We sell clocks and desk pieces through gift and interiors shops. Customers ask for a brass drum clock with a wooden cradle, which they can also carry to another room, and we have none to offer.

1. Clockwork, with no battery, showing hours and minutes. It is wound once a week, so it must run at least 8 days on one winding.
2. It must keep going while it is carried or tilted, and keep time within 3 minutes a week once adjusted.
3. The visible dial must be at least 80 mm across.
4. Winding may take 0.7 N m at most, for older hands. A push of 1.2 N m when the clock is fully wound must do no damage.
5. The owner winds, sets and adjusts it with no tool but its key. No loose cover, and both hands free. The key needs a place in the set.
6. The clock alone may weigh 1.8 kg. It is carried in one hand from the top, and that hold must take a pull of 60 N.
7. It also stands without its cradle, and must not tip on a surface tilted 10° in any direction.
8. Clock and cradle together must fit a shelf bay 220 mm wide, 120 mm deep and 200 mm high. The owner takes the clock out to wind it.
9. In the cradle it must not roll. It must find its seat when set down 5 mm out of place, front to back, however it is held.
10. It is used indoors. House dust must be kept off the works.
11. A clockmaker must be able to take the works out and apart for cleaning, with hand tools.
12. We expect 400 a year, at a works cost of 400 euros or less, bought parts included.
13. The maker is a small clock workshop with a woodworking bench. Its gear hobs are all involute, and it has clockmakers but no watchmaker.

The designer's answer:

**What the brief asks of the works**

Eight days is 192 hours. The works must run in any position, inside a case that one hand can carry. The loads are 0.7 N m at the key in normal use, 1.2 N m when someone pushes on at the end, and 60 N at the top of the case.

**1. A balance keeps the time**

A pendulum short enough for this case would stop as soon as the clock was carried. I use a balance. With no watchmaker in the shop, making one would cost more than buying it, so a complete 30 x 41 mm platform escapement with its own regulator is bought. It beats 18,000 times an hour. With 15 escape teeth and two beats per tooth, its wheel turns 600 times an hour.

**2. One spring and an extra wheel give eight days**

The barrel has a 41 mm bore and holds a bought spring, 16 x 0.34 x 1500 mm, round a 13.5 mm core. The spring lies in about 13.1 coils when run down and 22.6 when wound, so it gives 9.5 turns.

If the 96-tooth barrel drove the 12-leaf centre pinion directly, 192 hours would take 192 / 8 = 24 turns. An intermediate wheel makes the ratio 96/16 x 72/12 = 36, and eight days then take 5.3 turns. The rest of the train is 112/14 x 105/14 x 80/8 = 600.

**3. Involute hobs, and one foreign pinion**

Up to the fourth pinion, the train has 25° involute teeth with the longer addendum on the driving wheel. This puts most of each contact past the line of centres. The platform comes with a cycloidal pinion of 8, so the fourth wheel is hobbed twice, and the second hob rounds its tips to suit.

**4. The hard push at the key**

The weakest section of the winding square is the clip groove, 4 mm across. At 1.2 N m its shear stress is 16 x 1200 / (π x 4³) = 95 MPa. Even annealed, the 42CrMo4 steel of the arbor yields in shear only at about 0.58 x 415 = 240 MPa, so it holds. The push goes on into the train, so the intermediate wheel is pressed on 0.04 mm tight, where the third and fourth wheels have 0.02 mm.

The key's ears are centred 28 mm apart. The estimated 0.55 N m at full wind is then about 20 N at each ear.

**5. A thin drum between two turned rings**

The dial shows 90 mm, which leads to a 110 mm drum. The barrel's teeth reach 51.6 mm from the drum's axis, and the bore is 53.5 mm in radius.

The drum is stock brass tube with a 1.5 mm wall. A 3 mm wall between the bored ends would add about 200 g and bring the clock from 1.53 to 1.73 kg, almost at the limit. The bezel and rear rim are turned from short rings, so no solid billet is bored away.

**6. A closed back that opens upward**

Key holes in the back would let dust in, and a push-on lid would be a loose cover. A door hinged at the side could swing back while the owner works. The nickel silver door is therefore hinged at the top. It swings 257° and rests on the pendant, past the upright, so it stays open. It shuts on a ledge that it overlaps by 1.3 mm, and a bronze hairpin catch holds it.

The set knob ends 0.9 mm inside the closed door. A friction washer lets it turn the hands without the train.

**7. Three points on the shelf, a ring on top**

Four feet would rock on an uneven shelf. The bezel is already wider than the drum, so it serves as the front support, with two ball feet behind.

The ring is 4 mm brass wire on a 15.6 mm mean radius. At 60 N the bending stress is 0.318 x 60 x 15.6 / 6.28 = 47 MPa, or about 52 MPa with the wire's curvature. Wire of 3.3 mm would reach 92 MPa, which leaves little margin to yield once brazing has softened it.

The pendant stands over the clock's centre of mass, 20.5 mm behind the drum's front edge, so the clock hangs level. At the drum's middle, 11 mm further back, it would let the clock hang about 9° nose-down.

**8. A cradle that locates the feet**

Two oak boards are hollowed to a 56 mm radius for the 55 mm drum. The rear board has a pocket for each foot, with a 14 mm mouth that narrows to 12 mm. The feet hang 1 mm above the pocket floors, so the drum carries the weight. The 29 mm space between the two boards holds the 28 mm key.

**Making 400 a year**

No piece earns a die or a casting pattern at this volume.

- Drum: tube, faced, bored at both ends, drilled in a jig and polished.
- Bezel and rim: rings sawn from thick tube and turned. The bezel's fine flutes are milled.
- Pendant, feet, pillars, posts and knobs: turned from brass rod, with a relief behind each outside thread.
- Plates: laser cut, with pivot holes drilled and reamed, because no pivot should run in a cut hole.
- Flat wheels: laser blanks, with bore and rim finished in one set-up, then hobbed.
- Barrel: turned and hobbed, with its teeth standing above the wall so the hob runs clear.
- Train pinions: tool steel, turned, hobbed and hardened. Their pivots are ground, except that the centre pinion is hollow and has none.
- Dial and hands: laser cut. The dial is engraved, silvered and lacquered, and the hands are blackened.
- Cradle: routed oak boards with a plywood bottom, glued, stained and varnished.
- Bought: platform, mainspring, glass, hinge pin, braze preform and standard fasteners.

**Assembly**

1. Solder the rim to the drum and the hinge leaf to the door. Fit the catch and knob, hang the door and drive the hinge pin.
2. Braze the ring shut through the pendant, then bolt on pendant and feet.
3. Fit posts and pillars to the front plate. Hook the spring into the barrel and press in the lid.
4. Stand the train in the front plate, and fasten the back plate with four nuts.
5. Pin on the cannon pinion and set knob. Add the click work and platform.
6. Fit the hand gearing, dial plate, dial and hands.
7. Screw the movement to the bezel, then fit the sight ring and glass.
8. Slide the movement in from the front and drive two case screws.
9. Glue up the cradle and lay in the key.

**Check against the brief**

1. Eight days: 5.3 of 9.5 spring turns on paper; running time to be tested.
2. Running while carried, and 3 minutes a week: to be tested.
3. Visible dial: met, 90 mm.
4. Winding: estimated at 0.55 N m, to be tested. The 1.2 N m push: 95 MPa in the arbor; the whole path is to be tested. The intermediate wheel's seat is only 1.5 mm long, and relies on the pinion's shoulder to keep the wheel square.
5. Winding, setting, cover and the key's place: met. Both hands free: met, as the open door rests on the pendant. One hand turns the key and the other holds the clock, which would tip sideways at about 15 N x 19 mm = 0.29 N m. Reaching the platform's regulator by hand: to be tested. The catch should open at about 7 N, to be tested.
6. Mass: met, about 1.53 kg (2.1 kg with the cradle). The 60 N pull: 52 MPa in the ring, which brazing softens; the whole hold is to be tested.
7. Tipping: estimated at 15°, to be tested.
8. Shelf bay: met, 189 x 104 x 175 mm with the ring down. With the ring up the height is about 203 mm, so the cradle is drawn forward before the clock is lifted out.
9. Rolling: met; the pockets allow a few degrees. Finding the seat: missed. Guided by hand it should seat from 6 mm too far forward. Lowered by its ring it hangs level, but its 9 mm feet enter their 14 mm mouths freely from only (14 - 9) / 2 = 2.5 mm out. From 5 mm they land on the edges, and the clock can rest nose-down. The cradle's lead-ins must be reworked to guide the feet from there, with trials from 5 mm out each way.
10. Dust: to be tested. The fits are close but not sealed.
11. Servicing: met. Two screws free the movement. Once the spring is let down and the platform, the ratchet and the set knob are off, four nuts free the back plate.
12. Cost: not costed. The bought platform, stock tube and absence of dies serve it, but bought parts, material and bench hours must be added up against the 400 euros before release.
13. Workshop: met. All gears made here are cut with involute hobs, and the escapement comes complete.

One more trade-off: the glass stands 3 mm proud of the bezel, so it takes the first knock in a fall on the face. It is therefore toughened glass, which breaks into blunt crumbs instead of shards.

The cradle shown next does not yet have the reworked lead-ins, and should not go on sale without them.

design.py (build123d, millimetres) builds the pieces and their assembly, and ends with product, the parts list, where each made piece names the folder of its shop programs. Its other words: bodies: what moves as one, the first standing still; joins: how the copies of a body hold; joints: a tree, each at 0 in the pose drawn; holds_by: the pair that keeps a setting, or hand, or load; loose: taken away before the rest moves; flexible: thin and springy; stops: copies that meet at the end of a range; couples: gears, screws, belts and cables; followers: pushed along until they touch; springs: their two ends; order: each copy with the way it comes from, and how far; show: about six seconds of the product at work; slack: loose by nature, but captive; along: threaded on before the wire is fixed; beside: lies by the product; pushed: stays until it is moved on; bends: pressed aside as the other moves; in_place: wound, tied or threaded where it sits; carries: the load of its use; yearly: how many are made in a year; spec: the ratings, loads, sizes and flows of such a product; tolerances: datums, sizes and fits that matter, by piece. Part 1 of 2:

FILE: design.py
"""An eight-day brass drum clock with a platform escapement, and its oak cradle."""
from math import acos, asin, atan2, copysign, cos, degrees, hypot, pi, radians, sin, sqrt, tan

from build123d import *


def polar(radius, angle, centre=(0, 0)):
    return (centre[0] + radius * cos(radians(angle)), centre[1] + radius * sin(radians(angle)))


def bearing(a, b):
    return degrees(atan2(b[1] - a[1], b[0] - a[0]))


def seen_from(origin, point, turn=0):
    """Where a point lies that is given from another origin, in turned axes."""
    return polar(hypot(*point), bearing((0, 0), point) + turn, origin)


def steps(z, *rows):
    """The (radius, z) points of a stepped round from z on; a row is (diameter, z of its end)."""
    points = []
    for d, end in rows:
        points += [(d / 2, z), (d / 2, end)]
        z = end
    return points


# The clock's own frame: z runs back along the drum from its front edge, y is up.
# A profile lists (radius, z); a third number is the radius of the arc that leads there.
RUN, TIGHT, END_PLAY = 0.04, 0.02, 0.2  # on journals, in press fits, along arbors
M2_CLEAR, M3_CLEAR, M6_CLEAR = 2.4, 3.4, 6.6

# Drum
DRUM_R, DRUM_L = 55, 63
DRUM_WALL, DRUM_SEAT_R, DRUM_SEAT_L = 1.5, 54, 8  # both ends are bored
SPIGOT_R = DRUM_SEAT_R - 0.06  # bezel skirt and rim spigot
DRUM_INSIDE = steps(0, (2 * DRUM_SEAT_R, DRUM_SEAT_L), (2 * (DRUM_R - DRUM_WALL), DRUM_L - DRUM_SEAT_L), (2 * DRUM_SEAT_R, DRUM_L))
CASE_SCREW_Z, CASE_SCREW_ANGLES = 2.1, (0, 180)

# Glass, bezel and sight ring
GLASS_R, GLASS_FRONT, BEZEL_FRONT = 58, -18.5, -16.5
GLASS_BACK, GLASS_CEMENT = -14.5, 0.2
BEZEL_R, KNURL_Z = 62, (-13.2, -11.2)
FLUTES, FLUTE_R, FLUTE_DEPTH, BAND_R = 600, 0.5, 0.11, 61.4
SKIRT_END, BEZEL_BORE_R, BEZEL_SCREW_R, BEZEL_TAP_L = 4.5, 49.3, 51.3, 4.2
BEZEL_SCREWS = [polar(BEZEL_SCREW_R, a) for a in (90, 210, 330)]
BEZEL_FACE = [(58.8, BEZEL_FRONT), (BAND_R, KNURL_Z[0])]
BEZEL_FLARE = [(BAND_R, KNURL_Z[1]), (61.2, -10.4), (55.4, -2.4, 8), (56.1, -0.9, -2), (55.2, 0, -0.9), *steps(0, (2 * SPIGOT_R, SKIRT_END))]
BEZEL_INSIDE = [*steps(BEZEL_FRONT, (2 * (GLASS_R + GLASS_CEMENT), GLASS_BACK)), (57.2, GLASS_BACK),
                (BEZEL_BORE_R, 0.5), (BEZEL_BORE_R, SKIRT_END)]
SIGHT_T, SIGHT_HOLE_R, SIGHT_R = 0.6, 45, (46.5, 56.3)

# Rear rim and door
RIM_R, RIM_BEAD_R, HINGE_Z = 58, 1.7, 68.6
HINGE_Y, NOTCH_W, NOTCH_Z = RIM_R - RIM_BEAD_R, 10, 66.85
HINGE_PIN_D, HINGE_PIN_L, HINGE_HOLE, HINGE_REACH = 1.5, 18, 1.55, 7.5  # the pin lies in the bead, so far to each side
HINGE_PIN = steps(-HINGE_REACH, (HINGE_PIN_D, NOTCH_W / 2), (HINGE_PIN_D + 0.12, HINGE_PIN_L - HINGE_REACH))  # its knurled tail grips the rim
NOTCHES = [(-NOTCH_W / 2, NOTCH_W / 2), (HINGE_REACH, 17)]  # the far one lets the pin in, and pliers at its tail
DOOR_T, DOOR_R = 0.8, 54.3
LEAF_R, LEAF_BORE, LEAF_W, LEAF_L, LEAF_T = 1.6, 1.6, NOTCH_W - 0.3, 13, 1  # the door's half of the hinge
DOOR_Z = HINGE_Z - LEAF_R - DOOR_T
LEDGE_R, RIM_MOUTH_R, RIM_LAP = 51.5, 53, 4  # the bore tapers to lead the catch in
RIM_OUTSIDE = [*steps(DRUM_L - RIM_LAP, (2 * SPIGOT_R, DRUM_L)), (55.6, DRUM_L), (57.3, 67.2, 9),
               (RIM_R, HINGE_Z, -RIM_BEAD_R), (HINGE_Y, HINGE_Z + RIM_BEAD_R, -RIM_BEAD_R)]
RIM_INSIDE = [*steps(DRUM_L - RIM_LAP, (2 * LEDGE_R, DRUM_L - RIM_LAP + 0.5)), (RIM_MOUTH_R, DOOR_Z),
              *steps(DOOR_Z, (2 * (HINGE_Y - RIM_BEAD_R), HINGE_Z)), (HINGE_Y, HINGE_Z + RIM_BEAD_R, RIM_BEAD_R)]
DOOR_KNOB_Y = -33
DOOR_KNOB = [*steps(-4.2, (3, -1), (2.3, 0), (5, 2), (9, 2.8)), (0, 3.6, -13)]
CATCH_T, CATCH_W, CATCH_BEND_R, RIVET_X, RIVET_D, RIVET_HOLE = 0.4, 10, 0.8, 9, 2, 2.1
CATCH_TAIL, CATCH_FOOT, CATCH_DEPTH, CATCH_LOOP, CATCH_KNEE, CATCH_TIP = 4, 12.8, 17.5, 3.2, (19.6, 8.5), (3.5, 235)
# A hairpin that presses 0.5 behind the rim's inner edge: about 7 N at the knob opens the door, and 4 N shuts it
CATCH = [(-CATCH_TAIL, CATCH_T / 2), (CATCH_FOOT, CATCH_T / 2), (CATCH_FOOT, CATCH_DEPTH), (CATCH_FOOT + CATCH_LOOP, CATCH_DEPTH),
         CATCH_KNEE, polar(*CATCH_TIP, CATCH_KNEE)]
CATCH_HOLES = [(0, M3_CLEAR), (RIVET_X, RIVET_HOLE)]

# Pendant, ring and feet: z runs outward from the drum
PENDANT_Z, PENDANT_BALL_R, PENDANT_BALL_H, EYE_D, EYE_H = 20.5, 4.2, 9.7, 5.3, 9.2  # over the clock's centre of mass, so that it hangs level
STUD = steps(-8, (6, -2.9), (4.7, -1.4), (M6_CLEAR - 0.1, 0))  # M6, its relief, and a pilot in the drum's wall
CASE_WASHER = steps(0, (12, 0.5))
PENDANT = [*STUD, (8, 0), (8, 0.6), (6, 3), (5.7, 3), (3.2, 5.3), (3.1, 6.9, 1.5),
           (PENDANT_BALL_R, PENDANT_BALL_H, -PENDANT_BALL_R), (0, PENDANT_BALL_H + PENDANT_BALL_R, -PENDANT_BALL_R)]
TO_BALL = (HINGE_Z - PENDANT_Z, DRUM_R + PENDANT_BALL_H - HINGE_Y)
DOOR_OPEN = round(270 - bearing((0, 0), TO_BALL) - degrees(asin((PENDANT_BALL_R - LEAF_R) / hypot(*TO_BALL))), 1)  # it rests on the pendant
RING_R, RING_WIRE, RING_ROLL, RING_LEAN = 15.6, 4, 6, 13  # it lies back on the drum
RING_SWING = 193.3  # over to the bezel
RING_BUTT = 0.5  # degrees between the wire's ends, which the braze fills
FOOT_Z, FOOT_BALL_R, FOOT_BALL_H = 51.2, 4.5, 13.5
FOOT = [*STUD, (5.2, 0), (5.2, 1), (4.4, 2.4, -2), (4.1, 2.4), (4.1, 4), (3.8, 4), (3.6, 10.8, 7),
        (FOOT_BALL_R, FOOT_BALL_H, -FOOT_BALL_R), (0, FOOT_BALL_H + FOOT_BALL_R, -FOOT_BALL_R)]
FOOT_SPLAY = degrees(acos((BEZEL_R - FOOT_BALL_R) / (DRUM_R + FOOT_BALL_H)))  # the drum stands level
FOOT_ANGLES = (270 - FOOT_SPLAY, 270 + FOOT_SPLAY)

# Dial and frame of the movement
DIAL_R, DIAL_T, DIAL_HOLE, DIAL_PLATE_R, DIAL_PLATE_T = 49, 0.8, 9.2, 53.7, 1.5
TICK_R, TICK_DEPTH, MINUTE_TICK, HOUR_TICK = 43.5, 0.3, (3, 0.45), (7, 1.2)
DIAL_Z = SKIRT_END - DIAL_T
POST_D, POST_L, PLATE_R, PLATE_T, PLATE_GAP = 5, 8, 45, 2, 29
POSTS = [polar(32, a) for a in (90, 210, 330)]
PILLARS = [polar(40, a) for a in (20, 135, 225, 315)]  # the first stands aside for the platform
PILLAR_D, PILLAR_HOLE = 6, 4
SINK_DEPTH, SINK_ANGLE = 0.5, 120  # an oil sink outside each pivot hole
PILLAR = steps(-5.5, (3, -2.2), (2.3, -1.2), (PILLAR_HOLE - RUN, 0), (PILLAR_D, PLATE_GAP),
               (PILLAR_HOLE - RUN, PLATE_GAP + 1.2), (2.3, PLATE_GAP + 2.2), (3, PLATE_GAP + 5.5))
FRONT_Z = SKIRT_END + DIAL_PLATE_T + POST_L
TRAIN_Z = FRONT_Z + PLATE_T  # the train's own z starts here
BACK_Z = TRAIN_Z + PLATE_GAP + PLATE_T

# Gearing: module, teeth of the wheel, leaves of its pinion, the wheel's shift, pressure angle
# 36:1 from barrel to centre, 600:1 from centre to escape wheel, 12:1 between the hands
# The driver has the long addendum, so most of each contact lies past the line of centres; involutes for cycloids
TRAIN_FORM, HAND_FORM, BACKLASH = (0.15, 25), (-0.4, 20), 0.04
BARREL_MESH, INTER_MESH = (0.5, 96, 16, *TRAIN_FORM), (0.5, 72, 12, *TRAIN_FORM)
CENTRE_MESH, THIRD_MESH = (0.3, 112, 14, *TRAIN_FORM), (0.3, 105, 14, *TRAIN_FORM)
MINUTE_MESH, HOUR_MESH = (0.5, 48, 16, *HAND_FORM), (0.4, 64, 16, *HAND_FORM)
# The fourth wheel drives the platform's cycloidal pinion: a second hob rounds its tips to within 0.02 of the epicycloid
FOURTH_MESH, ROUNDING = (0.3, 80, 8, 0.1, 14.5), (0.31, 25)


def wheel_of(mesh):
    return mesh[0], mesh[1], mesh[3], mesh[4]


def pinion_of(mesh):
    return mesh[0], mesh[2], -mesh[3], mesh[4]


def tip_d(module, count, shift, _):
    return module * (count + 2 + 2 * shift)


def centres(mesh):
    return mesh[0] * (mesh[1] + mesh[2]) / 2


# Places of the arbors
CENTRE, BARREL_DROP = (0, 0), 27
BARREL_AT = (0, -BARREL_DROP)
INTER_AT = polar(centres(INTER_MESH), -90 + degrees(acos(
    (BARREL_DROP**2 + centres(INTER_MESH) ** 2 - centres(BARREL_MESH) ** 2) / (2 * BARREL_DROP * centres(INTER_MESH)))))
THIRD_AT = polar(centres(CENTRE_MESH), 140)
FOURTH_AT = polar(centres(THIRD_MESH), 76, THIRD_AT)
ESCAPE_AT = polar(centres(FOURTH_MESH), -8, FOURTH_AT)
MINUTE_AT = polar(centres(MINUTE_MESH), 90)

# Wheels: mesh, thickness, bore, z; each bears on the shoulder of its pinion's leaves
INTER_WHEEL, CENTRE_WHEEL = (INTER_MESH, 1.5, 4, 21.5), (CENTRE_MESH, 1.5, 4.4, 24)
THIRD_WHEEL, FOURTH_WHEEL, MINUTE_WHEEL = (THIRD_MESH, 1.5, 2, 18.7), (FOURTH_MESH, 1.5, 2, 26.5), (MINUTE_MESH, 1, 5, -3.6)
SPOKES, SPOKE_W, WHEEL_RIM, WHEEL_HUB = 4, 2, 2.5, 2.5

# Pinions and arbors, with the holes that they run in
INTER_HOLE, SMALL_HOLE, CENTRE_HOLES, BARREL_HOLES = 2, 1.2, (3, 2.5), (4, 5.5)
LOW, HIGH, PIVOT_L = END_PLAY / 2, PLATE_GAP - END_PLAY / 2, 1.8
INTER_LEAVES, CENTRE_LEAVES = (16.5, INTER_WHEEL[3]), (20.8, CENTRE_WHEEL[3])
THIRD_LEAVES, FOURTH_LEAVES = (THIRD_WHEEL[3] + THIRD_WHEEL[1], 26.2), (18, FOURTH_WHEEL[3])
INTER_SEAT = INTER_WHEEL[2] + 2 * TIGHT  # tighter than the others, as this wheel bears the key's push at the end of winding
INTER_PINION = steps(-PIVOT_L, (INTER_HOLE - RUN, LOW), (4, INTER_LEAVES[0]), (tip_d(*pinion_of(BARREL_MESH)), INTER_LEAVES[1]),
                     (INTER_SEAT, 23.5), (3.5, HIGH), (INTER_HOLE - RUN, PLATE_GAP + PIVOT_L))
THIRD_PINION = steps(-PIVOT_L, (SMALL_HOLE - RUN, LOW), (1.8, THIRD_WHEEL[3] - 1), (THIRD_WHEEL[2] + TIGHT, THIRD_LEAVES[0]),
                     (tip_d(*pinion_of(CENTRE_MESH)), THIRD_LEAVES[1]), (2.5, HIGH), (SMALL_HOLE - RUN, PLATE_GAP + PIVOT_L))
FOURTH_PINION = steps(-PIVOT_L, (SMALL_HOLE - RUN, LOW), (2.5, FOURTH_LEAVES[0]), (tip_d(*pinion_of(THIRD_MESH)), FOURTH_LEAVES[1]),
                      (FOURTH_WHEEL[2] + TIGHT, HIGH), (SMALL_HOLE - RUN, PLATE_GAP + PIVOT_L))
CENTRE_BORE, WASHER_Z, WASHER_GAP, COLLAR_BORE, SEAT_BORE = 3, 25.6, 0.6, 2.5, CENTRE_HOLES[1]
COLLAR_Z, CANNON_Z, KNOB_Z, SEAT_L = WASHER_Z + WASHER_GAP, -PLATE_T - 0.3, PLATE_GAP + PLATE_T + 0.3, 6
# Cannon pinion and set knob slip on and are pinned, so that they come off and the plates part
CROSS_PIN_D, CROSS_PIN_L, CROSS_PIN_Z = 1, 4, (CANNON_Z - 3.7, KNOB_Z + 3.7)
CENTRE_SEAT = CENTRE_WHEEL[2] + 1.5 * TIGHT
CENTRE_PINION = steps(CENTRE_LEAVES[0], (tip_d(*pinion_of(INTER_MESH)), CENTRE_LEAVES[1]), (CENTRE_SEAT, WASHER_Z))
CENTRE_ARBOR = steps(CANNON_Z - SEAT_L, (SEAT_BORE - RUN, CANNON_Z), (CENTRE_HOLES[0] - RUN, LOW), (4.2, CENTRE_LEAVES[0]),
                     (CENTRE_BORE - RUN, COLLAR_Z), (COLLAR_BORE + TIGHT, HIGH), (SEAT_BORE - RUN, KNOB_Z + SEAT_L))
WASHER_BORE, WASHER_D, WASHER_T, WASHER_FREE_H = 3.2, 6.5, 0.2, 0.8  # about 16 N: the hands slip at 9 N mm
COLLAR = steps(COLLAR_Z, (7, HIGH - 0.7), (4, HIGH))
KNOB_GRIP = (KNOB_Z + 13, KNOB_Z + 18)  # just inside the door, 7 behind the balance
SET_KNOB = steps(KNOB_Z, (5, KNOB_GRIP[0]), (11, KNOB_GRIP[1]))

# Hand gearing and hands
HAND_T, HAND_SQUARE, PIPE_BORE, HOUR_SEAT, MINUTE_BORE, STUD_HOLE = 0.5, 3.2, 4.5, 6.2, 3, 2
MINUTE_HAND_Z, HOUR_HAND_Z, WASHER_STACK = -15.3, -13.8, 1
MINUTE_HAND, HOUR_HAND = (42, 3, 3.5), (28, 6, 5)  # length, width of the spade, radius of the boss
CANNON_LEAVES, MINUTE_LEAVES, HOUR_TEETH = (-4.5, CANNON_Z), (-7, MINUTE_WHEEL[3]), (-6.2, -5.2)
CANNON = steps(MINUTE_HAND_Z - 3.5, (2.5, MINUTE_HAND_Z - 0.9), (1.9, MINUTE_HAND_Z + 0.1), (PIPE_BORE - RUN, CANNON_LEAVES[0]),
               (tip_d(*pinion_of(MINUTE_MESH)), CANNON_Z))
MINUTE_PINION = steps(LOW - PLATE_T - POST_L, (5, MINUTE_LEAVES[0]), (tip_d(*pinion_of(HOUR_MESH)), MINUTE_LEAVES[1]),
                      (MINUTE_WHEEL[2], MINUTE_WHEEL[3] + MINUTE_WHEEL[1]), (5.6, -PLATE_T - LOW))
COLLET_NECK, COLLET_END, COLLET_SLIT, COLLET_GRIP = HOUR_SEAT + 1, HOUR_HAND_Z + 6.5, (1, 4.8), (HOUR_SEAT - 2 * RUN, 1)  # slit: width, depth; grip: bore, length
HOUR_COLLET = steps(HOUR_HAND_Z - 0.3, (COLLET_NECK + 0.6, HOUR_HAND_Z), (COLLET_NECK, HOUR_HAND_Z + HAND_T),
                    (COLLET_NECK + 1, HOUR_HAND_Z + 1.5), (COLLET_NECK, COLLET_END))
HOUR_WHEEL = steps(MINUTE_HAND_Z + HAND_T + LOW, (HOUR_SEAT - RUN, COLLET_END), (COLLET_NECK + 0.5, HOUR_TEETH[0]),
                   (tip_d(*wheel_of(HOUR_MESH)), HOUR_TEETH[1]), (7, CANNON_LEAVES[0] - LOW))
MINUTE_STUD = steps(-9, (MINUTE_BORE - RUN, -PLATE_T), (STUD_HOLE + TIGHT, -0.1))

# Going barrel; the spring has 9.5 turns to give, and eight days take 5.3
BARREL_BORE, BARREL_D, BARREL_ROOM, BARREL_TEETH, JOURNAL = 41, 44, (2, 18.5), (17, 20), 7
LID_D, LID_GRIP, LID_T, CORE_D, SQUARE = 42, 0.1, 1.5, 13.5, 4  # the square takes a standard 4 mm clock key
SPRING_T, SPRING_H, SPRING_COILS = 0.34, 16, 17
HOOK_HOLE, HOOK_Z, SPRING_EYE, HOOK_ROOM = 2, sum(BARREL_ROOM) / 2, 4, 1.2
NECK_D, NECK_L, HEAD_D, HOOK_H = 2.8, 0.5, 3.8, 0.9  # the neck is a shoulder, and sets the slot under the head
HOOK_ANGLES = (-45, bearing(BARREL_AT, INTER_AT) - 180)
HOOK = steps(-3, (HOOK_HOLE + TIGHT, 0), (NECK_D, NECK_L), (HEAD_D, HOOK_H))
HOOK_SEAT_R = round(sqrt(BARREL_BORE**2 - NECK_D**2) / 2, 2)
BARREL_HOOK = steps(HOOK_SEAT_R - HOOK_H, (HEAD_D, HOOK_SEAT_R - NECK_L), (NECK_D, HOOK_SEAT_R),
                    (HOOK_HOLE - RUN, BARREL_D / 2), (3, BARREL_D / 2 + 0.5))  # riveted outside the wall
BARREL = steps(BARREL_ROOM[0] - LID_T, (BARREL_D, BARREL_TEETH[0]), (tip_d(*wheel_of(BARREL_MESH)), BARREL_TEETH[1]))
BARREL_INSIDE = steps(BARREL_ROOM[0] - LID_T, (LID_D, BARREL_ROOM[0]), (BARREL_BORE, BARREL_ROOM[1]), (JOURNAL, BARREL_TEETH[1]))
LID = steps(BARREL_ROOM[0] - LID_T, (LID_D + LID_GRIP, BARREL_ROOM[0]))
RATCHET_T, CLIP_GROOVE, CLIP_T = 2, (4, 0.75), 0.7  # for a DIN 6799 clip; the groove cuts only the corners of the square
SQUARE_Z = (PLATE_GAP + PLATE_T + LOW, PLATE_GAP + PLATE_T + 13)
CLIP_Z = SQUARE_Z[0] + RATCHET_T + LOW
BARREL_ARBOR = steps(-PIVOT_L, (BARREL_HOLES[0] - RUN, LOW), (JOURNAL - RUN, BARREL_ROOM[0] + LOW), (CORE_D, BARREL_ROOM[1] - LOW),
                     (JOURNAL - RUN, HIGH), (BARREL_HOLES[1] - RUN, SQUARE_Z[1]))

# Click work and key, placed from the barrel's axis
RATCHET_R, RATCHET_ROOT_R, RATCHET_TEETH, RATCHET_FILLET = 9, 7, 16, 0.55
CLICK_PIVOT, CLICK_BOSS_R, CLICK_BORE, BUSH_BORE = (-10, 11), 3.5, 4, 2.1  # the pivot stands outside the teeth, so the load draws the click in
CLICK_BACK = CLICK_PIVOT[0] - CLICK_BOSS_R
CLICK_BUSH = steps(0, (CLICK_BORE - 0.12, RATCHET_T + END_PLAY), (6, 3))
CLICK_AT = seen_from(BARREL_AT, CLICK_PIVOT)
BLADE_T, BLADE_W, BLADE_X, BLADE_TIP, BLADE_PRELOAD, BLADE_FILLET = 0.8, 0.8, -19, 5, 0.7, 2  # 520 MPa at most
BLADE_FOOT_W, BLADE_SCREW, STEADY_PIN, STEADY_D = 6, (BLADE_X, 37), (BLADE_X - 12, 37), 2.5
BLADE_HOLES = [(*BLADE_SCREW, 2.1), (*STEADY_PIN, STEADY_D + RUN)]
# The key is kept in the cradle; on the square its bow stands outside the case, clear of the rim and the set knob
KEY_D, KEY_L, KEY_SLOT, KEY_SOCKET, SQUARE_HOLE = 8, 24, (1.6, 6), 7, SQUARE + 0.1
BOW_T, BOW_R, BOW_EARS = 1.5, 6, [(-14, 4), (14, 4)]

# Bought platform escapement, 30 x 41, 18,000 beats an hour, placed from its escape wheel
PLATFORM, PLATFORM_MID, PLATFORM_WINDOW = (41, 30, 1.5), -11, 12
PLATFORM_TURN = 150  # it leaves the third and fourth pivots open for oiling
LEAF_FORM = (1.05, 0.67, 0.7, 1.9)  # its pinion, to BS 978-2, in modules: thickness, addendum, radius of the tip, dedendum
PLATFORM_SCREWS = [(PLATFORM_MID + x, y) for x in (-18, 18) for y in (-11.5, 11.5)]
ESCAPE_R, ESCAPE_TEETH, ESCAPE_Z, ESCAPE_T = 6, 15, 2, 0.6
PALLET_SPAN, PALLET_ARC, PALLET_LIFT, PALLET_LOCK = 30, 8.5, 0.64, 0.1
LEVER_X, FORK_L, LEVER_SWING, ROLLER_R, IMPULSE_PIN = -ESCAPE_R / cos(radians(PALLET_SPAN)), 6, 8, 2, 0.7

BALANCE_X = LEVER_X - FORK_L * cos(radians(LEVER_SWING)) - sqrt(ROLLER_R**2 - (FORK_L * sin(radians(LEVER_SWING))) ** 2)
BALANCE_R, BALANCE_Z, HAIRSPRING_R, HAIRSPRING_Z, COCK_Z = 10, 5, (1.2, 6), 6.7, 7.8
STAFF_D, JEWEL_D, BANKING = 1, 0.5, 10

# Cradle: x across, y back from the face of its front board, z up
CRADLE_AT, CRADLE_TURN = (4, 120), -15
BOX_W, BOX_D, BOX_H, SEAT_R, SEAT_Z = 156, 86, 96, DRUM_R + 1, 107

FRONT_T, BEVEL_L, BEVEL_ANGLE, SUPPORT_Y, SUPPORT_T, BACK_T = 19, 10, 30, 48, 22, 6
SIDE_T, FRONT_LIP, HOUSING, BOTTOM_Z, BOTTOM_T = 10, 6, 5, 5, 4
POCKET_X, POCKET_Y, POCKET_W = (24, 46), 58, 14
THROAT_W, FUNNEL_Z, POCKET_Z = 12, 55, SEAT_Z - BEZEL_R - 2  # a funnel leads each foot to its place
RIM_BEVEL = 3  # behind the support, it leads the rear rim in
CAP_T, CAP_OVER, CAP_BACK_OVER, CAP_EDGE_R, CAP_CORNER_R, CAP_NOSE_R = 4, 3, 1, 1.5, 2.1, 9
CAP_RELIEF, RAIL_Y = RIM_R + 1, BOX_D - BACK_T  # the cap is eased for the rear rim
MOULDING = [(0, 0), (16.5, 0), (16.5, 7.5), (13, 10, -5), (13, 11.5), (4.2, 18.5, 8.5), (5.2, 22, 8.5), (3.5, 24.5, -2), (0, 27, -3)]


def outline(points, plane=Plane.XZ):
    """The face inside a profile."""
    with BuildSketch(plane) as face:
        with BuildLine():
            for a, b in zip(points, points[1:] + points[:1]):
                if a[:2] != b[:2]:
                    RadiusArc(a[:2], b[:2], b[2]) if len(b) == 3 else Line(a[:2], b)
        make_face()
    return face.sketch


def to_axis(profile):
    """The half section between a profile and its axis."""
    return outline([(0, profile[0][1]), *profile, (0, profile[-1][1])])


def backward(profile):
    """The same profile, from its other end."""
    return [profile[-1][:2]] + [(*a[:2], *[-r for r in b[2:]]) for a, b in zip(profile, profile[1:])][::-1]


def repeated(edges, count):
    """The closed wire of edges that repeat round the axis."""
    return Wire([edge.rotate(Axis.Z, k * 360 / count) for k in range(count) for edge in edges])


def teeth(module, count, shift, angle):
    """The face of a gear with a tooth on +x."""
    pressure = radians(angle)
    base, tip = module * count / 2 * cos(pressure), tip_d(module, count, shift, angle) / 2
    root = tip - 2.25 * module

    def flank(r, side):
        roll = acos(min(base / r, 1))
        half = (pi / 2 + 2 * shift * tan(pressure) - BACKLASH / module) / count + tan(pressure) - pressure - tan(roll) + roll
        return polar(r, side * degrees(half))

    start = max(root, base)
    with BuildLine() as tooth:
        for side in (-1, 1):
            ThreePointArc([flank(r, side) for r in (start, (2 * start + tip) / 3, tip)])
            if start > root:
                Line(flank(root, side), flank(start, side))
        Line(flank(tip, -1), flank(tip, 1))
        Line(flank(root, 1), polar(root, 360 / count + bearing(CENTRE, flank(root, -1))))
    return Face(repeated(tooth.edges(), count))


def spiral(inner, outer, coils, thickness, end_pitch):
    """The face of a strip that winds outward clockwise from +x, in half circles; its end coils have a pitch of their own."""
    pitch = (outer - inner - thickness - 2 * end_pitch) / (coils - 2)
    radii = [inner, *[inner + end_pitch + k * pitch for k in range(coils - 1)], outer - thickness]
    across = [side * r for r in radii for side in (1, -1)]
    edges = [Edge.make_line((x, 0), (x + thickness, 0)) for x in (inner, -outer)]
    for a, b in zip(across, across[1:]):
        for grow in (0, copysign(thickness, a)):
            edges.append(Edge.make_three_point_arc((a + grow, 0), ((a + b) / 2, (b - a) / 2 - grow), (b - grow, 0)))
    return Face(Wire(edges))


def radial(angle, r, z):
    """A place at radius r whose z points outward and whose x points back."""
    return Location(Plane((*polar(r, angle), z), x_dir=(0, 0, 1), z_dir=(*polar(1, angle), 0)))


# Case

DRUM_HOLES = [(90, PENDANT_Z, M6_CLEAR), *[(a, FOOT_Z, M6_CLEAR) for a in FOOT_ANGLES], *[(a, CASE_SCREW_Z, M2_CLEAR) for a in CASE_SCREW_ANGLES]]


def make_drum():
    with BuildPart() as drum:
        revolve(outline([(DRUM_R, DRUM_L), (DRUM_R, 0), *DRUM_INSIDE]), Axis.Z)
        for angle, z, d in DRUM_HOLES:
            with Locations(radial(angle, DRUM_R, z)):
                Hole(d / 2, 2 * DRUM_WALL)
    return drum.part


def knurl():
    """The fluted edge of the bezel's band."""
    half = degrees(sqrt(FLUTE_DEPTH * (2 * FLUTE_R - FLUTE_DEPTH)) / BEZEL_R)
    flute = Edge.make_three_point_arc(polar(BEZEL_R, -half), (BEZEL_R - FLUTE_DEPTH, 0), polar(BEZEL_R, half))
    return repeated([flute, Edge.make_line(flute @ 1, polar(BEZEL_R, 360 / FLUTES - half))], FLUTES)


def make_bezel():
    with BuildPart() as bezel:
        revolve(outline(BEZEL_FACE + BEZEL_FLARE + backward(BEZEL_INSIDE)), Axis.Z)
        with Locations([radial(a, SPIGOT_R, CASE_SCREW_Z) for a in CASE_SCREW_ANGLES]):
            Hole(1, 6)
        with Locations([(*at, SKIRT_END) for at in BEZEL_SCREWS]):  # M2 for the dial plate
            Hole(1, BEZEL_TAP_L)
        extrude(Pos(0, 0, KNURL_Z[0]) * Face(knurl(), [Wire.make_circle(GLASS_R)]), KNURL_Z[1] - KNURL_Z[0])
    return bezel.part


def make_glass():
    with BuildPart() as glass:
        revolve(to_axis([(GLASS_R - 8, GLASS_FRONT - 1), (GLASS_R, GLASS_FRONT), (GLASS_R, GLASS_BACK)]), Axis.Z)
    return glass.part


def sight_ring_line():
    """The side of the sight ring that is seen, rising from the dial."""
    with BuildLine() as seen:
        FilletPolyline((SIGHT_HOLE_R, SIGHT_T), (SIGHT_R[0], SIGHT_T), (SIGHT_R[1], DIAL_Z - GLASS_BACK), radius=2.5 * SIGHT_T)
    return seen.line


def make_sight_ring():
    with BuildPart() as ring:
        with BuildSketch(Plane.XZ):
            with BuildLine():
                add(sight_ring_line())
                offset(amount=SIGHT_T, side=Side.RIGHT)
            make_face()
        revolve(axis=Axis.Z)
    return ring.part


def make_rear_rim():
    with BuildPart() as rim:
        revolve(outline(RIM_OUTSIDE + backward(RIM_INSIDE)), Axis.Z)
        for left, right in NOTCHES:
            with Locations((left, HINGE_Y, NOTCH_Z)):
                Box(right - left, 20, 10, align=(Align.MIN, Align.CENTER, Align.MIN), mode=Mode.SUBTRACT)
        with Locations(Plane.YZ * Pos(HINGE_Y, HINGE_Z)):
            Hole(HINGE_HOLE / 2, HINGE_REACH + 0.2)
    return rim.part


def leaf_face():
    with BuildSketch() as face:
        Circle(LEAF_R)
        with Locations((0, LEAF_R)):
            Rectangle(LEAF_L, LEAF_T, align=(Align.MIN, Align.MAX))
        fillet([v for v in face.vertices() if 0 < v.X < LEAF_R and 0 < v.Y < LEAF_R], 1.05)
    return face.sketch


def make_hinge_leaf():
    with BuildPart() as leaf:
        extrude(leaf_face(), LEAF_W)
        Hole(LEAF_BORE / 2)
    return leaf.part


def door_face():
    return disc(DOOR_R, [(0, DOOR_KNOB_Y - x, d) for x, d in CATCH_HOLES])


def make_door():
    with BuildPart() as door:
        extrude(door_face(), DOOR_T)
    return door.part


def make_door_catch():  # z points into the case
    with BuildPart() as catch:
        with BuildSketch(Plane.XZ):
            with BuildLine():
                FilletPolyline(CATCH, radius=CATCH_BEND_R + CATCH_T / 2)
            trace(line_width=CATCH_T)
        extrude(amount=CATCH_W / 2, both=True)
        for x, d in CATCH_HOLES:
            with Locations((x, 0)):
                Hole(d / 2, CATCH_T)
    return catch.part


def make_turned(profile, bore=0):
    with BuildPart() as piece:
        revolve(to_axis(profile), Axis.Z)
        if bore:
            with Locations((0, 0, profile[-1][1])):
                Hole(bore / 2)
    return piece.part


def make_door_knob():
    return make_turned(DOOR_KNOB)


def make_pendant():
    with BuildPart() as pendant:
        revolve(to_axis(PENDANT), Axis.Z)
        with Locations(Plane.XZ * Pos(0, EYE_H)):
            Hole(EYE_D / 2, 2 * PENDANT_BALL_R)
    return pendant.part


def make_ring(arc=360 - RING_BUTT):
    """A hoop of wire, closed through the pendant."""
    with BuildPart() as ring:
        with BuildSketch(Plane.XZ), Locations((RING_R, 0)):
            Circle(RING_WIRE / 2)
        revolve(axis=Axis.Z, revolution_arc=arc)
    return ring.part


def make_foot():
    return make_turned(FOOT)


# Dial and frame


def disc(radius, holes):
    """A round blank with holes (x, y, diameter)."""
    with BuildSketch() as blank:
        Circle(radius)
        for x, y, d in holes:
            with Locations((x, y)):
                Circle(d / 2, mode=Mode.SUBTRACT)
    return blank.sketch


DIAL_HOLES = [(*CENTRE, DIAL_HOLE), *[(*at, M2_CLEAR) for at in POSTS]]
DIAL_PLATE_HOLES = [*DIAL_HOLES, *[(*at, M2_CLEAR) for at in BEZEL_SCREWS]]
TRAIN_HOLES = [(*INTER_AT, INTER_HOLE), (*THIRD_AT, SMALL_HOLE), (*FOURTH_AT, SMALL_HOLE)]
PILLAR_HOLES = [(*at, PILLAR_HOLE) for at in PILLARS]
FRONT_HOLES = {"outside": 0, "pivot": [*TRAIN_HOLES, (*CENTRE, CENTRE_HOLES[0]), (*BARREL_AT, BARREL_HOLES[0])],
               "ream": [*PILLAR_HOLES, (*MINUTE_AT, STUD_HOLE)], "tap": [], "cut": [(*at, M2_CLEAR) for at in POSTS]}
BACK_HOLES = {"outside": PLATE_T, "pivot": [*TRAIN_HOLES, (*CENTRE, CENTRE_HOLES[1]), (*BARREL_AT, BARREL_HOLES[1])],
              "ream": [*PILLAR_HOLES, (*seen_from(BARREL_AT, STEADY_PIN), STEADY_D - TIGHT)],
              "tap": [(*CLICK_AT, 2), (*seen_from(BARREL_AT, BLADE_SCREW), 2), *[(*seen_from(ESCAPE_AT, at, PLATFORM_TURN), 2) for at in PLATFORM_SCREWS]],
              "cut": [(*ESCAPE_AT, PLATFORM_WINDOW)]}
TICKS = [(6 * k, *(MINUTE_TICK if k % 5 else HOUR_TICK)) for k in range(60)]


def make_dial():
    with BuildPart() as dial:
        extrude(disc(DIAL_R, DIAL_HOLES), DIAL_T)
        with BuildSketch(Plane.XY.offset(DIAL_T)):
            for angle, length, width in TICKS:
                with Locations(polar(TICK_R - length / 2, angle)):
                    Rectangle(length, width, rotation=angle)
        extrude(amount=-TICK_DEPTH, mode=Mode.SUBTRACT)
    return dial.part


def make_dial_plate():
    with BuildPart() as plate:
        extrude(disc(DIAL_PLATE_R, DIAL_PLATE_HOLES), DIAL_PLATE_T)
    return plate.part


def make_plate(holes):
    with BuildPart() as plate:
        extrude(disc(PLATE_R, holes["pivot"] + holes["ream"] + holes["tap"] + holes["cut"]), PLATE_T)
        for x, y, d in holes["pivot"]:
            with Locations(Location((x, y, holes["outside"]), (0, 0 if holes["outside"] else 180, 0))):
                CounterSinkHole(d / 2, d / 2 + SINK_DEPTH * tan(radians(SINK_ANGLE / 2)), PLATE_T, SINK_ANGLE)
    return plate.part


def make_post():  # tapped M2 right through
    return make_turned(steps(0, (POST_D, POST_L)), 2)


# Train


def crossings(mesh, bore):
    """The windows between a wheel's spokes."""
    with BuildSketch() as windows:
        Circle(tip_d(*wheel_of(mesh)) / 2 - WHEEL_RIM)
        Circle(bore / 2 + WHEEL_HUB, mode=Mode.SUBTRACT)
        with PolarLocations(0, SPOKES):
            Rectangle(PLATE_R, SPOKE_W, align=(Align.MIN, Align.CENTER), mode=Mode.SUBTRACT)
        fillet(windows.vertices(), 0.6)
    return windows.sketch


def make_wheel(mesh, thickness, bore, rounding=None):
    with BuildPart() as wheel:
        extrude(teeth(*wheel_of(mesh)), thickness, dir=(0, 0, 1))
        if rounding:
            extrude(teeth(*mesh[:2], *rounding), thickness, dir=(0, 0, 1), mode=Mode.INTERSECT)
        extrude(crossings(mesh, bore), thickness, mode=Mode.SUBTRACT)
        Hole(bore / 2)
    return wheel.part


def make_toothed(profile, gear, span, bore=0):
    """A turned blank with teeth cut between two heights."""
    with BuildPart() as piece:
        revolve(to_axis(profile), Axis.Z)
        gaps = Face(Wire.make_circle(tip_d(*gear)), [teeth(*gear).outer_wire()])
        extrude(Pos(0, 0, span[0]) * gaps, span[1] - span[0], mode=Mode.SUBTRACT)
        if bore:
            with Locations((0, 0, profile[-1][1])):
                Hole(bore / 2)
    return piece.part


def make_barrel():
    with BuildPart() as barrel:
        add(make_toothed(BARREL, wheel_of(BARREL_MESH), BARREL_TEETH))
        revolve(to_axis(BARREL_INSIDE), Axis.Z, mode=Mode.SUBTRACT)
        with Locations(radial(180, BARREL_D / 2, HOOK_Z)):
            Hole(HOOK_HOLE / 2, 3)
    return barrel.part


def make_barrel_arbor():
    with BuildPart() as arbor:
        revolve(to_axis(BARREL_ARBOR), Axis.Z)
        with BuildSketch(Plane.XY.offset(SQUARE_Z[0])):
            Circle(JOURNAL)
            Rectangle(SQUARE, SQUARE, mode=Mode.SUBTRACT)
        extrude(amount=SQUARE_Z[1] - SQUARE_Z[0], mode=Mode.SUBTRACT)
        with BuildSketch(Plane.XY.offset(CLIP_Z)):
            Circle(JOURNAL)
            Circle(CLIP_GROOVE[0] / 2, mode=Mode.SUBTRACT)
        extrude(amount=CLIP_GROOVE[1], mode=Mode.SUBTRACT)
        with Locations(radial(HOOK_ANGLES[0], CORE_D / 2, HOOK_Z)):
            Hole(HOOK_HOLE / 2, 4)
    return arbor.part


def make_centre_arbor():
    with BuildPart() as arbor:
        revolve(to_axis(CENTRE_ARBOR), Axis.Z)
        with Locations([radial(0, 0, z) for z in CROSS_PIN_Z]):
            Hole(CROSS_PIN_D / 2)
    return arbor.part


def make_mainspring():  # its coils are spaced evenly
    with BuildPart() as spring:
        extrude(spiral(CORE_D / 2, BARREL_BORE / 2, SPRING_COILS, SPRING_T, HOOK_ROOM), SPRING_H / 2, both=True)
        for angle, r, way in ((HOOK_ANGLES[0], CORE_D / 2, -1), (HOOK_ANGLES[1], BARREL_BORE / 2, 1)):  # an eye at each end
            with Locations(radial(angle + way * degrees((SPRING_EYE - NECK_D - 0.1) / 2 / r), r, 0)):
                Hole(SPRING_EYE / 2, SPRING_T + 0.15)
    return spring.part


def ratchet_face():
    pitch = 360 / RATCHET_TEETH
    with BuildSketch() as face:
        Polygon([polar(r, k * pitch + land) for k in range(RATCHET_TEETH) for r, land in ((RATCHET_ROOT_R, 0), (RATCHET_R, 0), (RATCHET_R, 2.5))], align=None)
        fillet([v for v in face.vertices() if hypot(v.X, v.Y) < RATCHET_ROOT_R + 0.1], RATCHET_FILLET)
    return face.sketch


def make_ratchet():
    with BuildPart() as ratchet:
        extrude(ratchet_face(), RATCHET_T)
        with BuildSketch():
            Rectangle(SQUARE_HOLE, SQUARE_HOLE)
        extrude(amount=RATCHET_T, mode=Mode.SUBTRACT)
    return ratchet.part


def click_face():
    x, y = CLICK_PIVOT
    with BuildSketch() as face:
        with BuildLine():
            nose = FilletPolyline((CLICK_BACK, y), (CLICK_BACK, 0.05), (-RATCHET_ROOT_R, 0.05), (-RATCHET_R - 1, 4.5), (x + CLICK_BOSS_R, y - 2), (x + CLICK_BOSS_R, y), radius=0.6)
            ThreePointArc(nose @ 1, (x, y + CLICK_BOSS_R), nose @ 0)
        make_face()
    return face.sketch


def make_click():
    with BuildPart() as click:
        extrude(click_face(), RATCHET_T, dir=(0, 0, 1))
        with Locations(CLICK_PIVOT):
            Hole(CLICK_BORE / 2)
    return click.part

def click_spring_face():
    with BuildSketch() as face:
        with Locations((BLADE_X, BLADE_TIP)):
            Rectangle(BLADE_W, BLADE_SCREW[1] - BLADE_TIP, align=(Align.CENTER, Align.MIN))
        SlotCenterPoint(((BLADE_X + STEADY_PIN[0]) / 2, BLADE_SCREW[1]), BLADE_SCREW, BLADE_FOOT_W)
        fillet([v for v in face.vertices() if abs(v.X - BLADE_X) < BLADE_W and BLADE_TIP < v.Y < BLADE_SCREW[1]], BLADE_FILLET)
        with Locations(((BLADE_X + CLICK_BACK) / 2, BLADE_TIP)):
            SlotOverall(CLICK_BACK - BLADE_X + 2 * BLADE_PRELOAD, 1.4)
    return face.sketch


def make_click_spring():
    with BuildPart() as spring:
        extrude(click_spring_face(), BLADE_T)
        for x, y, d in BLADE_HOLES:
            with Locations((x, y)):
                Hole(d / 2)
    return spring.part

def make_key_pipe():
    with BuildPart() as pipe:
        revolve(to_axis(steps(0, (KEY_D, KEY_L))), Axis.Z)
        Hole(SQUARE_HOLE / 2, KEY_SOCKET + 3)  # room for the broach's chips
        Box(SQUARE_HOLE, SQUARE_HOLE, 2 * KEY_SOCKET, mode=Mode.SUBTRACT)
        with Locations((0, 0, KEY_L)):
            Box(2 * KEY_D, KEY_SLOT[0], 2 * KEY_SLOT[1], mode=Mode.SUBTRACT)
    return pipe.part


def key_bow_face():
    with BuildSketch() as face:
        with Locations(BOW_EARS):
            Circle(BOW_R)
        Rectangle(2 * BOW_EARS[1][0], KEY_SLOT[1], align=(Align.CENTER, Align.MIN))
    return face.sketch


def make_key_bow():
    with BuildPart() as bow:
        extrude(key_bow_face(), BOW_T)
    return bow.part


def make_set_knob():
    with BuildPart() as knob:
        revolve(to_axis(SET_KNOB), Axis.Z)
        with Locations((0, 0, KNOB_Z)):
            Hole(SEAT_BORE / 2, SEAT_L + 1)
        with Locations(radial(0, 0, CROSS_PIN_Z[1])):
            Hole(CROSS_PIN_D / 2)
    return knob.part


def make_cannon_pinion():
    with BuildPart() as cannon:
        add(make_toothed(CANNON, pinion_of(MINUTE_MESH), CANNON_LEAVES))
        with Locations((0, 0, CANNON_Z)):
            Hole(SEAT_BORE / 2, SEAT_L + 1)
        with Locations(radial(90, 0, CROSS_PIN_Z[0])):  # the hour wheel's pipe covers the pin
            Hole(CROSS_PIN_D / 2)
        with BuildSketch(Plane.XY.offset(MINUTE_HAND_Z + HAND_T)):
            Circle(PIPE_BORE)
            Rectangle(HAND_SQUARE, HAND_SQUARE, mode=Mode.SUBTRACT)
        extrude(amount=-HAND_T, mode=Mode.SUBTRACT)
    return cannon.part


def make_hour_collet(profile=HOUR_COLLET):
    """Four fingers spring on to the hour wheel's pipe."""
    with BuildPart() as collet:
        add(make_turned(profile, COLLET_GRIP[0]))
        revolve(to_axis(steps(profile[0][1], (HOUR_SEAT, COLLET_END - COLLET_GRIP[1]))), Axis.Z, mode=Mode.SUBTRACT)
        with Locations((0, 0, COLLET_END)), PolarLocations(0, 2, angular_range=180):
            Box(2 * COLLET_NECK, COLLET_SLIT[0], 2 * COLLET_SLIT[1], mode=Mode.SUBTRACT)
    return collet.part


def hand_face(length, spade, boss):
    with BuildSketch() as face:
        with BuildLine():
            Polyline((-8, 0), (-8, 1.2), (length - 2 * spade - 2, 0.5))
            ThreePointArc((length - 2 * spade - 2, 0.5), (length - 1.5 * spade - 2, spade / 2), (length - spade - 2, spade / 3))
            Polyline((length - spade - 2, spade / 3), (length, 0.25), (length, 0))
            mirror(about=Plane.XZ)
        make_face()
        Circle(boss)
    return face.sketch


def make_minute_hand():
    with BuildPart() as hand:
        with BuildSketch():
            add(hand_face(*MINUTE_HAND))
            Rectangle(HAND_SQUARE + 0.2, HAND_SQUARE + 0.2, mode=Mode.SUBTRACT)
        extrude(amount=HAND_T)
    return hand.part


def make_hour_hand():
    with BuildPart() as hand:
        extrude(hand_face(*HOUR_HAND), HAND_T, dir=(0, 0, 1))
        Hole(COLLET_NECK / 2)
    return hand.part


# The bought platform escapement
# Its regulator and jewels are left out


def make_platform():
    with BuildPart() as platform:
        with BuildSketch():
            with Locations((PLATFORM_MID, 0)):
                RectangleRounded(*PLATFORM[:2], 2)
            with Locations(PLATFORM_SCREWS):
                Circle(M2_CLEAR / 2, mode=Mode.SUBTRACT)
        extrude(amount=PLATFORM[2])
        potence = [(-3, 0), (-3, -5.6), (1.2, -5.6), (1.2, -6.6), (-5, -6.6), (-5, 0)]
        bridge = [(7, PLATFORM[2]), (9, PLATFORM[2]), (9, 4.4), (LEVER_X - 1.2, 4.4), (LEVER_X - 1.2, 3.6), (7, 3.6)]
        cock = [(BALANCE_X - 11, PLATFORM[2]), (BALANCE_X - 11, COCK_Z), (BALANCE_X + 2, COCK_Z), (BALANCE_X + 2, COCK_Z + 1.2),
                (BALANCE_X - 16, COCK_Z + 1.2), (BALANCE_X - 16, PLATFORM[2])]
        for shape, width in ((potence, 3), (bridge, 4), (cock, 6)):
            extrude(outline(shape), width / 2, both=True)
        with BuildSketch(Plane.XY.offset(PLATFORM[2])):  # banking pins
            with Locations([polar(hypot(3.5, 0.9), 180 + side * (BANKING + degrees(atan2(0.9, 3.5))), (LEVER_X, 0)) for side in (-1, 1)]):
                Circle(0.4)
        extrude(amount=1.2)
        with Locations((BALANCE_X - HAIRSPRING_R[1] - 0.4, -0.4, COCK_Z)):  # hairspring stud
            Box(0.8, 0.8, COCK_Z - HAIRSPRING_Z, align=(Align.CENTER, Align.CENTER, Align.MAX))
        with Locations((0, 0), (LEVER_X, 0), (BALANCE_X, 0)):
            Hole(JEWEL_D / 2, 8.6)
        Hole(STAFF_D, PLATFORM[2])
    return platform.part


def staff(low, high):
    """An arbor of the escapement, with its pivots, between two bearings."""
    return to_axis(steps(low - 0.6, (JEWEL_D - RUN, low + 0.05), (STAFF_D, high - 0.05), (JEWEL_D - RUN, high + 0.6)))


def escape_pinion_face():
    """Radial flanks and ogival tips, with a leaf on +x."""
    module, _, count = FOURTH_MESH[:3]
    thickness, addendum, rounding, dedendum = (module * size for size in LEAF_FORM)
    pitch_r = module * count / 2
    half = degrees(thickness / 2 / pitch_r)
    with BuildLine() as leaf:
        for side in (-1, 1):
            Line(polar(pitch_r - dedendum, side * half), polar(pitch_r, side * half))
            RadiusArc(polar(pitch_r, side * half), (pitch_r + addendum, 0), side * rounding)
        Line(polar(pitch_r - dedendum, half), polar(pitch_r - dedendum, 360 / count - half))
    return Face(repeated(leaf.edges(), count))


def make_escape_wheel():
    first, pitch = 180 + PALLET_SPAN + 1.6, 360 / ESCAPE_TEETH
    with BuildPart() as wheel:
        revolve(staff(-5.6, 3.6), Axis.Z)
        with BuildSketch(Plane.XY.offset(ESCAPE_Z)):
            Polygon([polar(ESCAPE_R - drop, first + k * pitch + lag) for k in range(ESCAPE_TEETH) for drop, lag in ((1.5, 7), (0, 0), (0, 0.8), (1.5, 14))], align=None)
        extrude(amount=ESCAPE_T)
        with BuildSketch(Plane.XY.offset(-5.2)):
            add(escape_pinion_face(), rotation=bearing(ESCAPE_AT, FOURTH_AT) - PLATFORM_TURN + 180 / FOURTH_MESH[2])
        extrude(amount=3)
    return wheel.part


def make_lever():
    with BuildPart() as lever:
        with BuildSketch(Plane.XY.offset(ESCAPE_Z)):
            for angle in (180 - PALLET_SPAN, 180 + PALLET_SPAN):  # pallets: locking corner, then heel
                corner = polar(ESCAPE_R - PALLET_LOCK + PALLET_LIFT / 2, angle + PALLET_ARC / 2)
                heel = polar(ESCAPE_R - PALLET_LOCK - PALLET_LIFT / 2, angle - PALLET_ARC / 2)
                Polygon(heel, polar(3.2, angle + 8, heel), polar(2.6, angle + 8, corner), corner, align=None)
            with Locations((LEVER_X - 0.3, 0)):
                Rectangle(1.1, 9)
            with Locations((LEVER_X, 0)):
                Rectangle(FORK_L - 1, 1, align=(Align.MAX, Align.CENTER))
            with Locations((LEVER_X - FORK_L, 0)):
                Rectangle(1.5, 1.8, align=(Align.MIN, Align.CENTER))
                Rectangle(1.8, IMPULSE_PIN + RUN, mode=Mode.SUBTRACT)
        extrude(amount=ESCAPE_T)
        revolve(Pos(LEVER_X, 0) * staff(PLATFORM[2], 3.6), Axis((LEVER_X, 0, 0), (0, 0, 1)))
    return lever.part


def make_balance():
    with BuildPart() as balance:
        revolve(staff(PLATFORM[2], COCK_Z), Axis.Z)
        with BuildSketch(Plane.XY.offset(BALANCE_Z)):
            Circle(BALANCE_R)
            Circle(BALANCE_R - 1, mode=Mode.SUBTRACT)
            Rectangle(1.4, 2 * BALANCE_R - 1)
        extrude(amount=1.2)
        for r, z, height in ((ROLLER_R + 0.6, ESCAPE_Z + 0.9, 0.5), (HAIRSPRING_R[0], HAIRSPRING_Z - 0.2, 0.7)):  # roller, collet
            revolve(to_axis(steps(z, (2 * r, z + height))), Axis.Z)
        with BuildSketch(Plane.XY.offset(ESCAPE_Z)):
            with Locations((ROLLER_R, 0)):
                Circle(IMPULSE_PIN / 2)
        extrude(amount=1)
    return balance.part


def make_hairspring():
    with BuildPart() as spring:
        extrude(spiral(*HAIRSPRING_R, 8, 0.08, 0.6), 0.3, dir=(0, 0, 1))
    return spring.part


# Standard parts


def make_screw(length, domed=False):
    """M2, slotted: cheese head to ISO 1207, or round head."""
    head = [(1.7, 0), (1.7, 0.3), (0, 1.3, -2)] if domed else steps(0, (3.8, 1.4))
    with BuildPart() as screw:
        revolve(to_axis([*steps(-length, (2, 0)), *head]), Axis.Z)
        with Locations((0, 0, head[-1][1])):
            Box(4, 0.5, 1.4, mode=Mode.SUBTRACT)
    return screw.part


def make_nut(thread, flats, height):
    with BuildPart() as nut:
        with BuildSketch():
            RegularPolygon(flats / 2, 6, major_radius=False)
            Circle(thread / 2, mode=Mode.SUBTRACT)
        extrude(amount=height)
    return nut.part


def make_pin(d, length):
    return make_turned(steps(0, (d, length)))


def make_rivet(grip):
    """Round head, 2 mm, as set."""
    return make_turned([(0, -grip - 1.2), (1.75, -grip, -1.9), *steps(-grip, (RIVET_D, 0)), (1.75, 0), (0, 1.2, -1.9)])


def make_clip():
    """DIN 6799 for a groove of 4."""
    with BuildPart() as clip:
        with BuildSketch():
            Circle(4.5)
            Circle(CLIP_GROOVE[0] / 2, mode=Mode.SUBTRACT)
            Rectangle(4.5, 3.3, align=(Align.MIN, Align.CENTER), mode=Mode.SUBTRACT)
        extrude(amount=CLIP_T)
    return clip.part


def make_friction_washer():
    """Bowed to its free height, which is more than its gap."""
    sag = WASHER_FREE_H - WASHER_T
    bow = (WASHER_D**2 / 4 + sag**2) / (2 * sag)
    with BuildPart() as washer:
        with BuildSketch(Plane.XZ), Locations((0, bow + WASHER_T)):
            Circle(bow + WASHER_T)
            Circle(bow, mode=Mode.SUBTRACT)
        extrude(amount=WASHER_D, both=True)
        extrude(disc(WASHER_D / 2, [(*CENTRE, WASHER_BORE)]), 2 * WASHER_FREE_H, both=True, mode=Mode.INTERSECT)
    return washer.part


# Cradle: each board lies on its face


def seat_board(width, bottom):
    """The face of a board that is hollowed for the drum."""
    with BuildSketch() as face:
        with Locations((0, bottom)):
            Rectangle(width, BOX_H - bottom, align=(Align.CENTER, Align.MIN))
        with Locations((0, SEAT_Z)):
            Circle(SEAT_R, mode=Mode.SUBTRACT)
    return face.sketch


INNER_W = BOX_W - 2 * SIDE_T
HOUSED_W = INNER_W + 2 * HOUSING
SIDE_L = BOX_D - FRONT_LIP


def make_front():
    with BuildPart() as front:
        extrude(seat_board(BOX_W, 0), -FRONT_LIP)
        extrude(seat_board(INNER_W, 0), -FRONT_T)  # rebates for the sides
        with Locations((0, SEAT_Z)):  # the bevel clears the bezel's flare
            Cone(SEAT_R, SEAT_R + BEVEL_L * tan(radians(BEVEL_ANGLE)), BEVEL_L, align=(Align.CENTER, Align.CENTER, Align.MAX), mode=Mode.SUBTRACT)
    return front.part


def make_support():
    """The rear face is z = 0."""
    with BuildPart() as support:
        extrude(seat_board(HOUSED_W, BOTTOM_Z + BOTTOM_T), -SUPPORT_T)
        with Locations((0, SEAT_Z)):
            Cone(SEAT_R, SEAT_R + RIM_BEVEL, RIM_BEVEL, align=(Align.CENTER, Align.CENTER, Align.MAX), mode=Mode.SUBTRACT)
        with BuildSketch(Plane.XZ.offset(-FUNNEL_Z)) as mouths:  # pockets for the feet
            with Locations([(side * sum(POCKET_X) / 2, POCKET_Y - SUPPORT_Y - SUPPORT_T) for side in (-1, 1)]):
                SlotOverall(POCKET_X[1] - POCKET_X[0], POCKET_W)
        extrude(mouths.sketch, -BOX_H, mode=Mode.SUBTRACT)
        extrude(mouths.sketch, (POCKET_W - THROAT_W) / 2 / tan(radians(BEVEL_ANGLE)), taper=BEVEL_ANGLE, mode=Mode.SUBTRACT)
        extrude(offset(mouths.sketch, (THROAT_W - POCKET_W) / 2, mode=Mode.PRIVATE), FUNNEL_Z - POCKET_Z, mode=Mode.SUBTRACT)
    return support.part


def side_housings():
    """From, to along the side, and from, to in height: for the support, the back and the bottom"""
    y = SUPPORT_Y - FRONT_LIP
    return [(y, y + SUPPORT_T, 0, BOX_H), (SIDE_L - BACK_T, SIDE_L, 0, BOX_H), (0, SIDE_L, BOTTOM_Z, BOTTOM_Z + BOTTOM_T)]


def make_side(hand):
    """The inner face is z = 0; hand is 1 for the left side and -1 for the right."""
    with BuildPart() as side:
        with Locations((hand * SIDE_L / 2, BOX_H / 2, -SIDE_T / 2)):
            Box(SIDE_L, BOX_H, SIDE_T)
        for y0, y1, z0, z1 in side_housings():
            with Locations((hand * (y0 + y1) / 2, (z0 + z1) / 2)):
                Box(y1 - y0, z1 - z0, 2 * HOUSING, mode=Mode.SUBTRACT)
    return side.part


def make_board(length, width, thickness):
    with BuildPart() as board:
        Box(length, width, thickness, align=(Align.CENTER, Align.MIN, Align.MIN))
    return board.part
